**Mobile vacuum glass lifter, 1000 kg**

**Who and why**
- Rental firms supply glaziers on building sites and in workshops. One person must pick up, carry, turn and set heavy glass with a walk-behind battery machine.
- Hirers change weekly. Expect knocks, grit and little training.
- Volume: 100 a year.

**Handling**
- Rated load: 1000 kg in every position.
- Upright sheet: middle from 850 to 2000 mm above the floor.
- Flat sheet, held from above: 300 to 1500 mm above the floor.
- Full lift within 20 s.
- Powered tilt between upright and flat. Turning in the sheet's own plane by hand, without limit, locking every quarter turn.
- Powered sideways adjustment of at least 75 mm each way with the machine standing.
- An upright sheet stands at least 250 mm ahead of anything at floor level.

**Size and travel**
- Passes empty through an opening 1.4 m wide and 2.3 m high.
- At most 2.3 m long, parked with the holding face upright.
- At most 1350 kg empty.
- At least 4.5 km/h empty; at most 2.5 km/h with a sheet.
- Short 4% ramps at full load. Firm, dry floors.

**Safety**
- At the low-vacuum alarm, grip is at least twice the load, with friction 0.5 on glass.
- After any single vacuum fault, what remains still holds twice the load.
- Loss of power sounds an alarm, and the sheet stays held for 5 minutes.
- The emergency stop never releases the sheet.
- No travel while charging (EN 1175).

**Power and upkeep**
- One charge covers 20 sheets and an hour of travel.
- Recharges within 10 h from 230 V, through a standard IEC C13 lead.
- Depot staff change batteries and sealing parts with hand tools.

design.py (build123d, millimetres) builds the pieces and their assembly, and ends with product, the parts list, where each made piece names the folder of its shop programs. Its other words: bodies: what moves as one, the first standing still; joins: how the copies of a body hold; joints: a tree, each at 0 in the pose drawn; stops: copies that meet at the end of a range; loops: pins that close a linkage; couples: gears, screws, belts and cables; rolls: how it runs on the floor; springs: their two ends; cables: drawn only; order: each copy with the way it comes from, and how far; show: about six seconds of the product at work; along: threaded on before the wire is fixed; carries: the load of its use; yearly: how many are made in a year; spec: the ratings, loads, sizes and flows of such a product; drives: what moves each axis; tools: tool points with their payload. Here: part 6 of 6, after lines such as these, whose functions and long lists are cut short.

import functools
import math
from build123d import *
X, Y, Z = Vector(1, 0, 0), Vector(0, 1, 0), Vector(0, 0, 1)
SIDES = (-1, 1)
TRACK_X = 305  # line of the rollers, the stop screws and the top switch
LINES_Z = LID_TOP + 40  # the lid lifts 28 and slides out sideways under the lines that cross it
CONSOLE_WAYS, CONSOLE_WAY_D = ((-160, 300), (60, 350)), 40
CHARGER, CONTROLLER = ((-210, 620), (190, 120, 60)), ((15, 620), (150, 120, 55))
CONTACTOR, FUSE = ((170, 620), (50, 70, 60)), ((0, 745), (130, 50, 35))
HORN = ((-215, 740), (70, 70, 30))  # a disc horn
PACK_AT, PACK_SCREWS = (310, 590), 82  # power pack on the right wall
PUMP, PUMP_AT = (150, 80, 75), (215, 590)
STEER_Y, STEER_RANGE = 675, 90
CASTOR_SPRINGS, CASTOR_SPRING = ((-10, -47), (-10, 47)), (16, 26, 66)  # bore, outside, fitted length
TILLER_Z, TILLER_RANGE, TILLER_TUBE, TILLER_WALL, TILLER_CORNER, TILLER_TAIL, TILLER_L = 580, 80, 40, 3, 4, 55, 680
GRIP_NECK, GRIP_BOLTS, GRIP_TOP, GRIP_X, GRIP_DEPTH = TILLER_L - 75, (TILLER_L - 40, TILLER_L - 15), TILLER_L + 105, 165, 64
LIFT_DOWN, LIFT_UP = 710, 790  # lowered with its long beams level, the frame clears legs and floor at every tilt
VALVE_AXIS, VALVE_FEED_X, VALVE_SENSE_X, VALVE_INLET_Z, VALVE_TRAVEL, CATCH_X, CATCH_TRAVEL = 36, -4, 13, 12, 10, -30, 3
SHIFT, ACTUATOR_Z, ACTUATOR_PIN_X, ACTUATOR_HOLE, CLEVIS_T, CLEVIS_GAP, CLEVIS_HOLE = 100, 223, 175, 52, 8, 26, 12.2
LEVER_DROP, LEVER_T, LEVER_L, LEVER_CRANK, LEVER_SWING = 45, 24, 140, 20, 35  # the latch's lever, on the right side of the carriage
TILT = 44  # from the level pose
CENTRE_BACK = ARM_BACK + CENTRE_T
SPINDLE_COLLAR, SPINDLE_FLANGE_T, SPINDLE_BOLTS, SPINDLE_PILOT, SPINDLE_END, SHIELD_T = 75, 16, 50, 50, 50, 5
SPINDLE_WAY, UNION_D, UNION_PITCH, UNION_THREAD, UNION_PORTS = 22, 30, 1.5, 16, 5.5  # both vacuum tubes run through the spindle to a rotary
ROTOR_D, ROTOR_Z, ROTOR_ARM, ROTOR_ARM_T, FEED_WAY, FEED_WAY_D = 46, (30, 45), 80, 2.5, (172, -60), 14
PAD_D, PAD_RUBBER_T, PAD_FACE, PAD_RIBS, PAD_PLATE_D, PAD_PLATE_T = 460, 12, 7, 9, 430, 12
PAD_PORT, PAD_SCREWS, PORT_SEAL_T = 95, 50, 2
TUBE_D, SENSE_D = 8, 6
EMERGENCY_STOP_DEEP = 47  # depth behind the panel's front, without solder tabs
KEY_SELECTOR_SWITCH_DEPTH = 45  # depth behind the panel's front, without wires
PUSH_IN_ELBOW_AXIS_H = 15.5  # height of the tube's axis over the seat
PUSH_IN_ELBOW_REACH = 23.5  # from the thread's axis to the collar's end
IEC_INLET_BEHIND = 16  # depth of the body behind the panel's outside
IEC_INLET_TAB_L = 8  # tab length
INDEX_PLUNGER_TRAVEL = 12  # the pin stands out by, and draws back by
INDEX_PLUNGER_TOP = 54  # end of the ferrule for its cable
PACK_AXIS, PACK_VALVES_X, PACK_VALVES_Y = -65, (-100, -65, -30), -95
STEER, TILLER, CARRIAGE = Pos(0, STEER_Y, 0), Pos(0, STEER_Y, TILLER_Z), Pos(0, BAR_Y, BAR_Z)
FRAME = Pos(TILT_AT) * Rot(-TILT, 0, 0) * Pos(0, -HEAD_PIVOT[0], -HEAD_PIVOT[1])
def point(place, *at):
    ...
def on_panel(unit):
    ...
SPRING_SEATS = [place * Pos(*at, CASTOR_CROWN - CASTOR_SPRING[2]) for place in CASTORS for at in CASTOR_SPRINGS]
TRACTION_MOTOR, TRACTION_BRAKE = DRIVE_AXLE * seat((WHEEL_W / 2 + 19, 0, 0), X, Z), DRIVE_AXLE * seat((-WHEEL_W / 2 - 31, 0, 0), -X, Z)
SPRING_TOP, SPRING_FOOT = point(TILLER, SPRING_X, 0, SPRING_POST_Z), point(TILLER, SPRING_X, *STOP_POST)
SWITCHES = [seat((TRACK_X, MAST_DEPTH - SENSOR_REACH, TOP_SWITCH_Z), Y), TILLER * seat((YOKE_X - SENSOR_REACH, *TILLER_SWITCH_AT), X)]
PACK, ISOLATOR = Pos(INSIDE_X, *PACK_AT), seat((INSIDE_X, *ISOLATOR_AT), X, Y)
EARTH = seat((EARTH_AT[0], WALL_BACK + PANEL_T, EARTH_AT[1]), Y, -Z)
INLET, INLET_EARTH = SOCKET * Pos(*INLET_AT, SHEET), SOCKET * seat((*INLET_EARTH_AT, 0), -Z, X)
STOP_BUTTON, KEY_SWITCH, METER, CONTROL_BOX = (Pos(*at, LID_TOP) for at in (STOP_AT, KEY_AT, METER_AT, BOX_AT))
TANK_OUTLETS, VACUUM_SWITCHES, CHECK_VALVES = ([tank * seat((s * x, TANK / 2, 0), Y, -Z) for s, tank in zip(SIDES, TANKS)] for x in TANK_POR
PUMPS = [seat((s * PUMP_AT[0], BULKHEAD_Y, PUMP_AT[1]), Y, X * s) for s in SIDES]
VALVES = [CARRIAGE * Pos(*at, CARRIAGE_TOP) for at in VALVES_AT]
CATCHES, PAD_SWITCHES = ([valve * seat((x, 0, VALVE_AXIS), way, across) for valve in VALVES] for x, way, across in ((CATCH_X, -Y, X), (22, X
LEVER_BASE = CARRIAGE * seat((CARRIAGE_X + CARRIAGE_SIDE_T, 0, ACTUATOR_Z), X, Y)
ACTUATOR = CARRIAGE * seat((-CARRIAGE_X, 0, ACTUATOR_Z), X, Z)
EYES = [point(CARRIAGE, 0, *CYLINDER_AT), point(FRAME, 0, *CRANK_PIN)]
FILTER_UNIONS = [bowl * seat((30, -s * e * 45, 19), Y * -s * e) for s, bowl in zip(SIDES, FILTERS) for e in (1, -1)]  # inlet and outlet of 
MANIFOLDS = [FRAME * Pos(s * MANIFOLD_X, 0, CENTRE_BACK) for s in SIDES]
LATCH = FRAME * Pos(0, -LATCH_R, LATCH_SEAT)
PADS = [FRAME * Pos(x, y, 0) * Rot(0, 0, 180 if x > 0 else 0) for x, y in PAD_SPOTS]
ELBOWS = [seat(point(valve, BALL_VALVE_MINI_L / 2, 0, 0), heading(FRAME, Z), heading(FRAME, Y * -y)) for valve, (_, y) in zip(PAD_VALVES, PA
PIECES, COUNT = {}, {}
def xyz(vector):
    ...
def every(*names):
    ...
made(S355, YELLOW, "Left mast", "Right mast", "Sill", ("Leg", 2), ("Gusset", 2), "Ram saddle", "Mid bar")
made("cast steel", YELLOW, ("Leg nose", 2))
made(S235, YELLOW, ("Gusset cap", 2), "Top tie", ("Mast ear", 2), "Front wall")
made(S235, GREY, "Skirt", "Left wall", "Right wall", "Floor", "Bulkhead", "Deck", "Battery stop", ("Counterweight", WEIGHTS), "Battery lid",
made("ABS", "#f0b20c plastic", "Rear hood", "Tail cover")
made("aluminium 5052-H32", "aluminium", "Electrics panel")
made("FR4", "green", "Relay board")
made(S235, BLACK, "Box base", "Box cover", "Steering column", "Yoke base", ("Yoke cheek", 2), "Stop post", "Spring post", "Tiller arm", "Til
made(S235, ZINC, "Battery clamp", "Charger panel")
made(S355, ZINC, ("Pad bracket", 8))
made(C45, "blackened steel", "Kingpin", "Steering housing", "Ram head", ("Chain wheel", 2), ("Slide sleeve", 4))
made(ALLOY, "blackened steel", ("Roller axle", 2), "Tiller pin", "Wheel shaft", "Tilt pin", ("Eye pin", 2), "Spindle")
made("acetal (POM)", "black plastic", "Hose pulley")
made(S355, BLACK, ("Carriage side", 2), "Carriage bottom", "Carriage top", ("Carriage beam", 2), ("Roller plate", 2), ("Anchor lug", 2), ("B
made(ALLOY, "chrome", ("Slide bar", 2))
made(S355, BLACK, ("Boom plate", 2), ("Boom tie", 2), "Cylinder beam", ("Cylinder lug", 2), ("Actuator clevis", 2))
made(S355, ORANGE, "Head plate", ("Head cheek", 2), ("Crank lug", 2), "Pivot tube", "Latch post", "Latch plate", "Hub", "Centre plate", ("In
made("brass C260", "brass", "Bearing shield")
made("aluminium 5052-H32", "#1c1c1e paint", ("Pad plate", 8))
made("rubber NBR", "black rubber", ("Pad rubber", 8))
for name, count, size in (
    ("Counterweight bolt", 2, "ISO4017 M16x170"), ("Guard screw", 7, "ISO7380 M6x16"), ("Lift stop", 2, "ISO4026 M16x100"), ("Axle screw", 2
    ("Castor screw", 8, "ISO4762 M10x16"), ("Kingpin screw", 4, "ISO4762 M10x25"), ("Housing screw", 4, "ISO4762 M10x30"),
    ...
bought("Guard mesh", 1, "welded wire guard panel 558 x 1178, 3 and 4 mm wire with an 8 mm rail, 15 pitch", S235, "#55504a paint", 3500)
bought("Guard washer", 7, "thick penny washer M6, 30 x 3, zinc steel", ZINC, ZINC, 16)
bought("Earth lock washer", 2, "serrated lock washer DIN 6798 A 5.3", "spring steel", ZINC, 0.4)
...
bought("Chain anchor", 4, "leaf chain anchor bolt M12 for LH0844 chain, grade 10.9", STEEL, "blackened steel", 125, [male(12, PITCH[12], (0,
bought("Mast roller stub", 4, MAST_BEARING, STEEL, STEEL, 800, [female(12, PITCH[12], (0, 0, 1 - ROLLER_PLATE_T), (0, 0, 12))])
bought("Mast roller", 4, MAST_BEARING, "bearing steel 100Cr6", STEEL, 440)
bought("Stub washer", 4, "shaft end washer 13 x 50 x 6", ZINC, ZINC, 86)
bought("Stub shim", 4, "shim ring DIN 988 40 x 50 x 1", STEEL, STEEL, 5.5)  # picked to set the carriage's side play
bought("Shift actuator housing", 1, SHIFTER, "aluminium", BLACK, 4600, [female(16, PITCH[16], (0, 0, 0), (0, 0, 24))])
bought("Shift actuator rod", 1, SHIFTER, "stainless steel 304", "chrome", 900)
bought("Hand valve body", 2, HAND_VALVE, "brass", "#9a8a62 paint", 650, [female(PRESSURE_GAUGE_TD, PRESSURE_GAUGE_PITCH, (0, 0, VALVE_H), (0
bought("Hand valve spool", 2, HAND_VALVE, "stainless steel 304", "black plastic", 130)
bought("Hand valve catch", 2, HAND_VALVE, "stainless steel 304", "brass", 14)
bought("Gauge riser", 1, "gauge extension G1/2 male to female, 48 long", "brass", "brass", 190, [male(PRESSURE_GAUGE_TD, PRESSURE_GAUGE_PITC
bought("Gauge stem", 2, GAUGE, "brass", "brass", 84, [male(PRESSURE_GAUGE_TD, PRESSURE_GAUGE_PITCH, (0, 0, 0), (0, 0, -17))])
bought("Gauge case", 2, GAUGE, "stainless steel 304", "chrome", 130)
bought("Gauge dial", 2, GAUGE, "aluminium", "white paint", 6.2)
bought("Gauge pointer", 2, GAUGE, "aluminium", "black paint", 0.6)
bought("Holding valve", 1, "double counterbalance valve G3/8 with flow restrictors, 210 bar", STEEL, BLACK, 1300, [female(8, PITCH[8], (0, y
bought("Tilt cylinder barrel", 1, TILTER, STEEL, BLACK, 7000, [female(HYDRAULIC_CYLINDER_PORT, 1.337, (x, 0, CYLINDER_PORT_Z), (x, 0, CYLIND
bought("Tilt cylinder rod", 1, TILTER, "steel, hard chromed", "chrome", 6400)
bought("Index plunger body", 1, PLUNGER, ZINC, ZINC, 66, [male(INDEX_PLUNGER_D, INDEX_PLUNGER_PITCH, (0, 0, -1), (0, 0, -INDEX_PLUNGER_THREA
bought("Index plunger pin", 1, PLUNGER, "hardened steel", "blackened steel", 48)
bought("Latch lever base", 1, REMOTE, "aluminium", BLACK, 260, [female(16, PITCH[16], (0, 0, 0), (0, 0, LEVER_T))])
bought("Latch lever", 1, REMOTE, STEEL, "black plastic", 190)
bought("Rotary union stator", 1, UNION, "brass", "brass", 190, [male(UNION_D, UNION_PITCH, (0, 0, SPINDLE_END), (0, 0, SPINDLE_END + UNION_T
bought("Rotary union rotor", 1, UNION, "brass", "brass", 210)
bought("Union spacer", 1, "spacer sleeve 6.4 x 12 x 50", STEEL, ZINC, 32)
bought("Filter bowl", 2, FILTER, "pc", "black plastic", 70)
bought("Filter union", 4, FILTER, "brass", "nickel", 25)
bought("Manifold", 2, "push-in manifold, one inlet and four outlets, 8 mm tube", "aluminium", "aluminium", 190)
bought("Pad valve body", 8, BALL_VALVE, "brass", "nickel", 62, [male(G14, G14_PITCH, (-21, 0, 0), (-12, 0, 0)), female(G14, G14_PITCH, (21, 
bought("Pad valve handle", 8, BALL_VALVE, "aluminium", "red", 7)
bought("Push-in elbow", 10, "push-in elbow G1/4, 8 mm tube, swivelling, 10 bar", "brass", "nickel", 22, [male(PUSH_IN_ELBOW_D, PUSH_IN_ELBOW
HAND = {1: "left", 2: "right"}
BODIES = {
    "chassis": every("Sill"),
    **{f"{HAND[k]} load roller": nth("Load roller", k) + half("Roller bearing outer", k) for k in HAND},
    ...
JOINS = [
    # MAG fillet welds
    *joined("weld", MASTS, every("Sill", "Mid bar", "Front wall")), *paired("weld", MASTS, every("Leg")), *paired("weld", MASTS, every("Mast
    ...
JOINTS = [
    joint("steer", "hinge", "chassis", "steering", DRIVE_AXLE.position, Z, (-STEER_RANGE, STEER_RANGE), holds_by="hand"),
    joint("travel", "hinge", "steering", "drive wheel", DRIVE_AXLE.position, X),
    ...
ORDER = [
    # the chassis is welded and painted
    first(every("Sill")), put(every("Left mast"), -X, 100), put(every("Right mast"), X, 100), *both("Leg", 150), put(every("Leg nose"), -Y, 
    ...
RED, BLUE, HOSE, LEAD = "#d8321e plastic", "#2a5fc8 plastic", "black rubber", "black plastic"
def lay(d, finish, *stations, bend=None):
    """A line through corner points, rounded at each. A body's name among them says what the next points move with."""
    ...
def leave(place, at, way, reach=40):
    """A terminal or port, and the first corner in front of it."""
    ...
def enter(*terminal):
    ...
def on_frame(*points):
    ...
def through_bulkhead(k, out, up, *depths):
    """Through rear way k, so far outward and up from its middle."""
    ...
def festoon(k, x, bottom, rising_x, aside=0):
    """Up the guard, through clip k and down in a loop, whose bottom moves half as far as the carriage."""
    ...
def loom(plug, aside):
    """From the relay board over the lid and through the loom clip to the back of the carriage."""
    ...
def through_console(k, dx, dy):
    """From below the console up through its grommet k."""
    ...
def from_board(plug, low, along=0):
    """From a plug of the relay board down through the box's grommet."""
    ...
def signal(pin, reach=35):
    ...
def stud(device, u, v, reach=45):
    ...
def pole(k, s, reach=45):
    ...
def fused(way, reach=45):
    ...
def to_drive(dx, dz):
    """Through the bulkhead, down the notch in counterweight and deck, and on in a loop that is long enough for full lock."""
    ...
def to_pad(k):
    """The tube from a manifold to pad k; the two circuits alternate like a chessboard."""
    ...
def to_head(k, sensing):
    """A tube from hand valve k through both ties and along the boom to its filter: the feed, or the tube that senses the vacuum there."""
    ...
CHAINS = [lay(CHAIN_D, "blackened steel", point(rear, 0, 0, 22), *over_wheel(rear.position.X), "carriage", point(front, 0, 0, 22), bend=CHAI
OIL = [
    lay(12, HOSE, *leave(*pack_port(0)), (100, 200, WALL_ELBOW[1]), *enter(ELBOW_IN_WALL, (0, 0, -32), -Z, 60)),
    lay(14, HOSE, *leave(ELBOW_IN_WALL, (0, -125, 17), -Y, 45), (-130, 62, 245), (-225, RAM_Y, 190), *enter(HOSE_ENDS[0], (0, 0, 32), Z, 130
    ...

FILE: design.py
AIR = [
    *[lay(TUBE_D, colour, *leave(pump, (50, 0, PUMP[2] + 14), Z, 79), *enter(valve, (0, 0, 30), Z, 26)) for colour, pump, valve in zip((BLUE, RED), PUMPS, CHECK_VALVES)],
    *[lay(TUBE_D, "#e2c21c plastic", *leave(TANK_OUTLETS[k], (PUSH_IN_ELBOW_REACH, 0, PUSH_IN_ELBOW_AXIS_H), X, 60), *through_bulkhead(k, 14, 6, 440, 340), *through_console(0, 6 * s, -4),
          (CONSOLE_WAYS[0][0] + 6 * s, 104, LINES_Z + 4 * s), (183 + 5 * s, 104, LINES_Z + 4 * s), *festoon(k + 1, 183 + 5 * s, 1020, 235 + 5 * s),
          (235 + 5 * s, 10, VALVES[k].position.Z + VALVE_INLET_Z), *enter(VALVES[k], (27, 0, VALVE_INLET_Z), X, 160 - VALVES[k].position.X)) for k, s in enumerate(SIDES)],
    *[to_head(k, sensing) for k in range(2) for sensing in range(2)],
    *[lay(TUBE_D, colour, "head", *leave(FILTER_UNIONS[2 * k + 1], (0, 0, 26), Z, 35), *on_frame((s * 50, -131, 262), (s * UNION_PORTS, 0, 262), (s * UNION_PORTS, 0, SPINDLE_END + UNION_THREAD + 6)))
      for k, (s, colour) in enumerate(zip(SIDES, (BLUE, RED)))],
    *[lay(TUBE_D, colour, "pad frame", *leave(FRAME, (s * (ROTOR_D / 2 + 11), 0, sum(ROTOR_Z) / 2), X * s, 30), *on_frame((s * 110, -35, 60), *[(s * FEED_WAY[0], FEED_WAY[1], z) for z in (60, CENTRE_BACK + 63)]),
          *enter(manifold, (0, 0, 30), Z, 33)) for s, colour, manifold in zip(SIDES, (BLUE, RED), MANIFOLDS)],
    *[to_pad(k) for k in range(len(PADS))],
]
BOWDEN = lay(6, LEAD, "latch lever", point(LEVER_BASE, -42, -LEVER_DROP - LEVER_CRANK, LEVER_T / 2), "carriage", point(LEVER_BASE, -152, -LEVER_DROP - LEVER_CRANK, LEVER_T / 2), "boom", (190, -360, 1240), (170, -600, 1240), (172, -790, 1295),
             "head", *on_frame((172, 190, 320), (150, -40, 345)), point(LATCH, 0, 0, INDEX_PLUNGER_TOP + 125), "latch", point(LATCH, 0, 0, INDEX_PLUNGER_TOP), bend=120)

# Supply rails
#   230 V, 3 A: inlet to the charger; the earth has a stud of its own on the charger panel and on the electrics panel.
#   24 V battery, two blocks in series, through the isolator to the fuse block: 175 A main contactor, 25 A charger (15 A), 25 A vacuum, 5 A key.
#   24 V vacuum, live while the isolator is on, so that vacuum is kept after a stop. On the board it parts into 7.5 A for each pump (2.5 A) with its reservoir switch, and 2 A for the pad switches and the alarm.
#   9 V block on the board: it sounds the buzzer when that supply or its fuse fails with a sheet on the pads.
#   24 V run, behind key and stop button: main contactor's coil and, by the lead from there, the controller's key input.
#   24 V power, behind the main contactor: pump motor (130 A, 35 mm2, through its start contactor), traction controller (130 A peak, 16 mm2) and, on a 15 A fuse, the shift actuator. The stop button so cuts travel, lift, tilt and shift.
# Loads and inputs
#   Traction motor: controller M1 and M2. Spring brake (1.3 A) and speed sensor: controller, one lead each.
#   Start contactor, lowering valve, two tilt valves (1 A each), horn (1.5 A): controller outputs, one two-core lead each.
#   Tiller head (throttle, function keys, horn key, belly switch), tiller switch, top switch, charge meter: controller inputs, one lead each.
#   Charger's drive-inhibit contact: a controller input, one two-core lead. It opens while the mains is plugged in; then, or with a broken lead, the truck doesn't travel and its brake stays on (EN 1175).
#   Shift actuator (10 A): reversing relays on the board, worked from the controller. Vacuum pumps: a relay each, worked by the reservoir switches, which sound nothing.
#   Pad switches and the hand valves' contacts: one four-core lead from each valve. Holding: both pad switches are closed. Free: both valves are released.
#   In any other state, or with a broken lead, the buzzer sounds and the controller blocks the lift; it still lowers. While a sheet is held it travels at 2 km/h at most. The same lead works the shift relays.
PACK_STUDS = [(PACK, (-160, y, z), -X, 45) for y, z in ((-12, 145), (12, 145), (0, 182))]
ISOLATOR_STUDS = [(ISOLATOR, (0, s * 12, -55), -Z, 80) for s in SIDES]
STOP_SCREWS = [(STOP_BUTTON, (5, s * 14, -EMERGENCY_STOP_DEEP), -Z, 30) for s in SIDES]
KEY_SCREWS = [(KEY_SWITCH, (0, s * 15, -KEY_SELECTOR_SWITCH_DEPTH), -Z, 30) for s in SIDES]
WIRES = [
    lay(10, RED, *leave(*pole(0, 1)), *enter(*pole(1, -1))),
    lay(10, RED, *leave(*pole(1, 1, 260)), *enter(*ISOLATOR_STUDS[0])),
    lay(10, RED, *leave(*ISOLATOR_STUDS[1]), (160, 235, 745), *enter(*fused("battery", 74))),
    lay(10, RED, *leave(*fused("contactor", 110)), *enter(*stud(CONTACTOR, -14, 20, 85))),
    lay(10, RED, *leave(*stud(CONTACTOR, 14, 20, 60)), (170, 280, 650), *enter(*PACK_STUDS[0])),
    lay(10, LEAD, *leave(*pole(0, -1, 90)), (120, 340, 490), (130, 322, 735), *enter(*PACK_STUDS[1])),
    lay(8, RED, *leave(*stud(CONTACTOR, 14, 20, 35)), *enter(*stud(CONTROLLER, 54, -40, 40))),
    lay(8, LEAD, *leave(*pole(0, -1, 130)), *enter(*stud(CONTROLLER, -54, -40, 60))),
    *[lay(8, colour, *leave(*stud(CONTROLLER, s * 18, -40, 65)), *to_drive(s * 9, 8), *enter(TRACTION_MOTOR, (82, -s * 16, 55), X, 37)) for s, colour in zip(SIDES, (LEAD, RED))],
    lay(5, LEAD, *leave(*signal(8)), *to_drive(7, -8), *enter(TRACTION_MOTOR, (82, 0, 68), X, 21)),
    lay(5, LEAD, *leave(*signal(7)), *to_drive(-7, -8), (80, STEER_Y + 30, 232), (80, STEER_Y - 105, 232), (-102, STEER_Y - 105, 232), *enter(TRACTION_BRAKE, (74, 0, 31), X, 33)),
    lay(7, LEAD, *leave(INLET, (0, -2, -IEC_INLET_BEHIND - IEC_INLET_TAB_L), -Z, 40), (-345, 190, 505), *enter(on_panel(CHARGER), (-60, CHARGER[1][1] / 2 + 8, 25), Y, 47)),
    lay(3, "#8cb43c plastic", *leave(INLET, (0, 2, -IEC_INLET_BEHIND - IEC_INLET_TAB_L), -Z, 25), point(INLET_EARTH, 34, 0, 45), *enter(INLET_EARTH, (18, 0, 3.7), X, 16)),
    lay(3, "#8cb43c plastic", *leave(INLET_EARTH, (18, 0, 3.7), X, 20), point(INLET_EARTH, 38, 0, 35), (-360, 140, 690), *enter(EARTH, (18, 0, 3.7), X, 25)),
    lay(5, RED, *leave(on_panel(CHARGER), (55, CHARGER[1][1] / 2 + 8, 25), Y, 30), (-120, 215, 522), *enter(*fused("charger", 54))),
    lay(5, LEAD, *leave(on_panel(CHARGER), (65, CHARGER[1][1] / 2 + 8, 25), Y, 70), *enter(*pole(0, -1, 40))),

    lay(5, LEAD, *leave(on_panel(CHARGER), (0, CHARGER[1][1] / 2 + 8, 25), Y, 47), (-110, 235, 500), *enter(*stud(CONTROLLER, -54, 40, 30))),
    lay(4, RED, *from_board("supply", 770), *enter(*fused("vacuum", 30))),
    lay(4, LEAD, *from_board("supply", 720), *enter(*stud(CONTROLLER, -54, -40, 30))),
    lay(4, RED, *leave(*stud(CONTACTOR, 14, 20, 22)), (120, 208, 700), *enter(*fused("shift in", 45))),
    lay(4, RED, *from_board("shift supply", 780, -2.5), *enter(*fused("shift", 30))),
    lay(4, LEAD, *from_board("shift supply", 700, 2.5), *enter(*stud(CONTROLLER, -54, -40, 45))),
    lay(4, RED, *leave(*fused("key", 130)), *enter(*KEY_SCREWS[1])),
    lay(4, RED, *leave(*KEY_SCREWS[0]), (0, 290, 740), *enter(*STOP_SCREWS[0])),
    lay(4, RED, *leave(*STOP_SCREWS[1]), (-100, 300, 700), *enter(*stud(CONTACTOR, -4, -24, 70))),
    lay(5, LEAD, *leave(*stud(CONTACTOR, 4, -24, 25)), *enter(*signal(9, 30))),
    lay(5, LEAD, *from_board("controller", 600), *enter(*signal(0))),
    lay(5, LEAD, *leave(METER, (0, 0, -40), -Z, 30), (150, 350, 760), *enter(*signal(6, 130))),
    *[lay(5, LEAD, *leave(*signal(5, 60 + 8 * k)), (230, 240 + 8 * k, 580), (255, PACK_AT[0] + PACK_VALVES_Y, 705 + 8 * k), *enter(PACK, (x, PACK_VALVES_Y, 85), Z, 30 + 8 * k)) for k, x in enumerate(PACK_VALVES_X)],
    lay(5, LEAD, *leave(*signal(4, 120)), (110, 300, 700), *enter(*PACK_STUDS[2])),
    lay(5, LEAD, *leave(*signal(5, 45)), *enter(*stud(HORN, 0, -24, 70))),
    lay(8, LEAD, *leave(*signal(3, 150)), *through_console(1, 0, 6), (-45, 594, 835), (-45, 594, 650), "tiller", *enter(TILLER, (0, -37, GRIP_NECK), -Z, GRIP_NECK - 70), bend=30),
    lay(4, LEAD, *leave(*signal(2, 150)), *through_console(1, -9, -4), (120, 590, 825), (150, 600, 640), (200, 620, 550), "steering", *enter(SWITCHES[1], (0, 0, 50), Z, 30), bend=30),
    lay(4, LEAD, *leave(*signal(1, 150)), *through_console(1, 8, -5), (TRACK_X, 200, LINES_Z), (TRACK_X, 125, LINES_Z), (TRACK_X, 125, 1920), (TRACK_X, 200, 1970), *enter(SWITCHES[0], (0, 0, 50), Z, 65)),
    *[lay(6, LEAD, *from_board(f"pump {k + 1}", 618), *through_bulkhead(k, -4, -12, 365, 480), *enter(PUMPS[k], (-50, 0, 80), Z, 35)) for k in range(2)],
    *[lay(4, LEAD, *from_board(f"switch {k + 1}", 640), *through_bulkhead(k, -12, 10, 365, 550), *enter(VACUUM_SWITCHES[k], (0, 0, 42), Z, 15)) for k in range(2)],
    lay(7, LEAD, *loom("actuator", 0), (-190, 10, 1480), (-240, -45, 1470), *enter(ACTUATOR, (-90, 0, 72), Z, 40)),
    *[lay(4, LEAD, *loom(f"valve {k + 1}", -s * 5.7), (-190 + s * 5.7, 10, 1400), (valve.position.X, 10, 1540), *enter(valve, (0, 28, 16), Y, -18 - valve.position.Y)) for k, (s, valve) in enumerate(zip(SIDES, VALVES))],
    *[lay(3, LEAD, "carriage", *leave(switch, (0, 0, 42), Z, 10), point(valve, 74, -42, 22), *enter(valve, (0, -28, 16), -Y, 14)) for switch, valve in zip(PAD_SWITCHES, VALVES)],
]
CABLES = [*CHAINS, *OIL, *AIR, BOWDEN, *WIRES]


product = {
    "name": "Mobile vacuum glass lifter, 1000 kg",
    "yearly": 100,
    "pieces": PIECES,
    "bodies": BODIES,
    "joins": JOINS,
    "joints": JOINTS,
    "stops": [
        *[{"joint": "steer", "at": s * STEER_RANGE, "between": every("Steering stop", "Deck")} for s in SIDES],
        *[{"joint": "tiller", "at": at, "between": every("Tiller arm", "Stop post")} for at in (0, TILLER_RANGE)],
        {"joint": "lift", "at": -LIFT_DOWN, "between": ["Roller plate-1", "Sill-1"]},
        {"joint": "lift", "at": LIFT_UP, "between": ["Mast roller-2", "Lift stop-1"]},
        *[{"joint": "shift", "at": s * SHIFT, "between": every("Shift actuator rod", "Shift actuator housing")} for s in SIDES],
    ],
    "loops": [
        {"between": ["gas spring rod", "steering"], "at": xyz(SPRING_FOOT), "axis": xyz(X)},
        {"between": ["tilt rod", "head"], "at": xyz(EYES[1]), "axis": xyz(X)},
    ],
    "couples": [
        {"follows": "ram", "drive": "lift", "ratio": 0.5, "cable": True},  # it is the ram that drives, and lifts the carriage by the two chains
        {"follows": "latch", "drive": "latch lever", "ratio": INDEX_PLUNGER_TRAVEL / LEVER_SWING, "cable": True},
    ],
    "springs": [{"copy": copy, "from": [f"{HAND[1 + k // 2]} castor arm", xyz(place.position)], "to": [f"{HAND[1 + k // 2]} castor fork", xyz(point(place, 0, 0, CASTOR_SPRING[2]))]}
                for k, (copy, place) in enumerate(zip(every("Castor spring"), SPRING_SEATS))],
    "rolls": {"along": [0, -1, 0], "wheels": [["travel", "Drive wheel-1"], *[[f"{HAND[k]} {wheel}", f"{wheel.capitalize()}-{k}"] for wheel in ("load roller", "castor wheel") for k in HAND]], "driven_by": "travel"},
    "drives": [
        {"joint": "travel", "by": every("Drive case", "Drive wheel"), "rated": 60, "peak": 180, "speed": 680, "brake": True},  # 750 W at 2500 rpm through 22:1
        {"joint": "lift", "by": every("Ram barrel", "Ram rod"), "rated": 15200, "peak": 15200, "speed": 100, "brake": True},  # 155 bar on 50 mm, halved by the chains; the pack's check valve holds it
        {"joint": "shift", "by": every("Shift actuator housing", "Shift actuator rod"), "rated": 16000, "peak": 16000, "speed": 5, "brake": True},  # its screw locks itself
        # 155 bar on the rod side, with the crank's arm at 124, where the load's moment is greatest; toward the ends arm and moment both fall by a third
        {"joint": "tilt", "by": every("Tilt cylinder barrel", "Tilt cylinder rod"), "rated": 5500, "peak": 5500, "speed": 8, "brake": True},
    ],
    "tools": [{"on": "Centre plate-1", "at": xyz(FRAME.position), "payload_kg": 1000}],
    "carries": [{"on": every("Pad rubber"), "newtons": 9810}],
    "cables": CABLES,
    "order": ORDER,
    "show": [
        {"move": {"tilt": TILT, "lift": -LIFT_DOWN}, "seconds": 1.3},
        {"move": {"lift": 0}, "seconds": 0.8},
        {"move": {"tilt": TILT - 90, "tiller": 45}, "seconds": 1},
        {"move": {"latch lever": LEVER_SWING}, "seconds": 0.2},
        {"move": {"rotate": 90}, "seconds": 0.9},
        {"move": {"latch lever": 0, "steer": 25}, "seconds": 0.3},
        {"move": {"steer": 0, "lift": 350}, "seconds": 0.5},
        {"move": {"travel": 180, "shift": SHIFT}, "seconds": 1},
    ],
    "spec": {
        "grams": 1210000,
        "volts": 24,
        "flows": [{"of": "air", "bar": 0.8, "in": xyz(point(PADS[0], PAD_PORT, 0, PAD_FACE + 2)), "out": xyz(point(ELBOWS[0], PUSH_IN_ELBOW_REACH - 2, 0, PUSH_IN_ELBOW_AXIS_H)),
                   "open": {"pad valve 1": 0}, "shut": {"pad valve 1": 90}, "bore": 4}],  # from a pad to its tube
    },
}
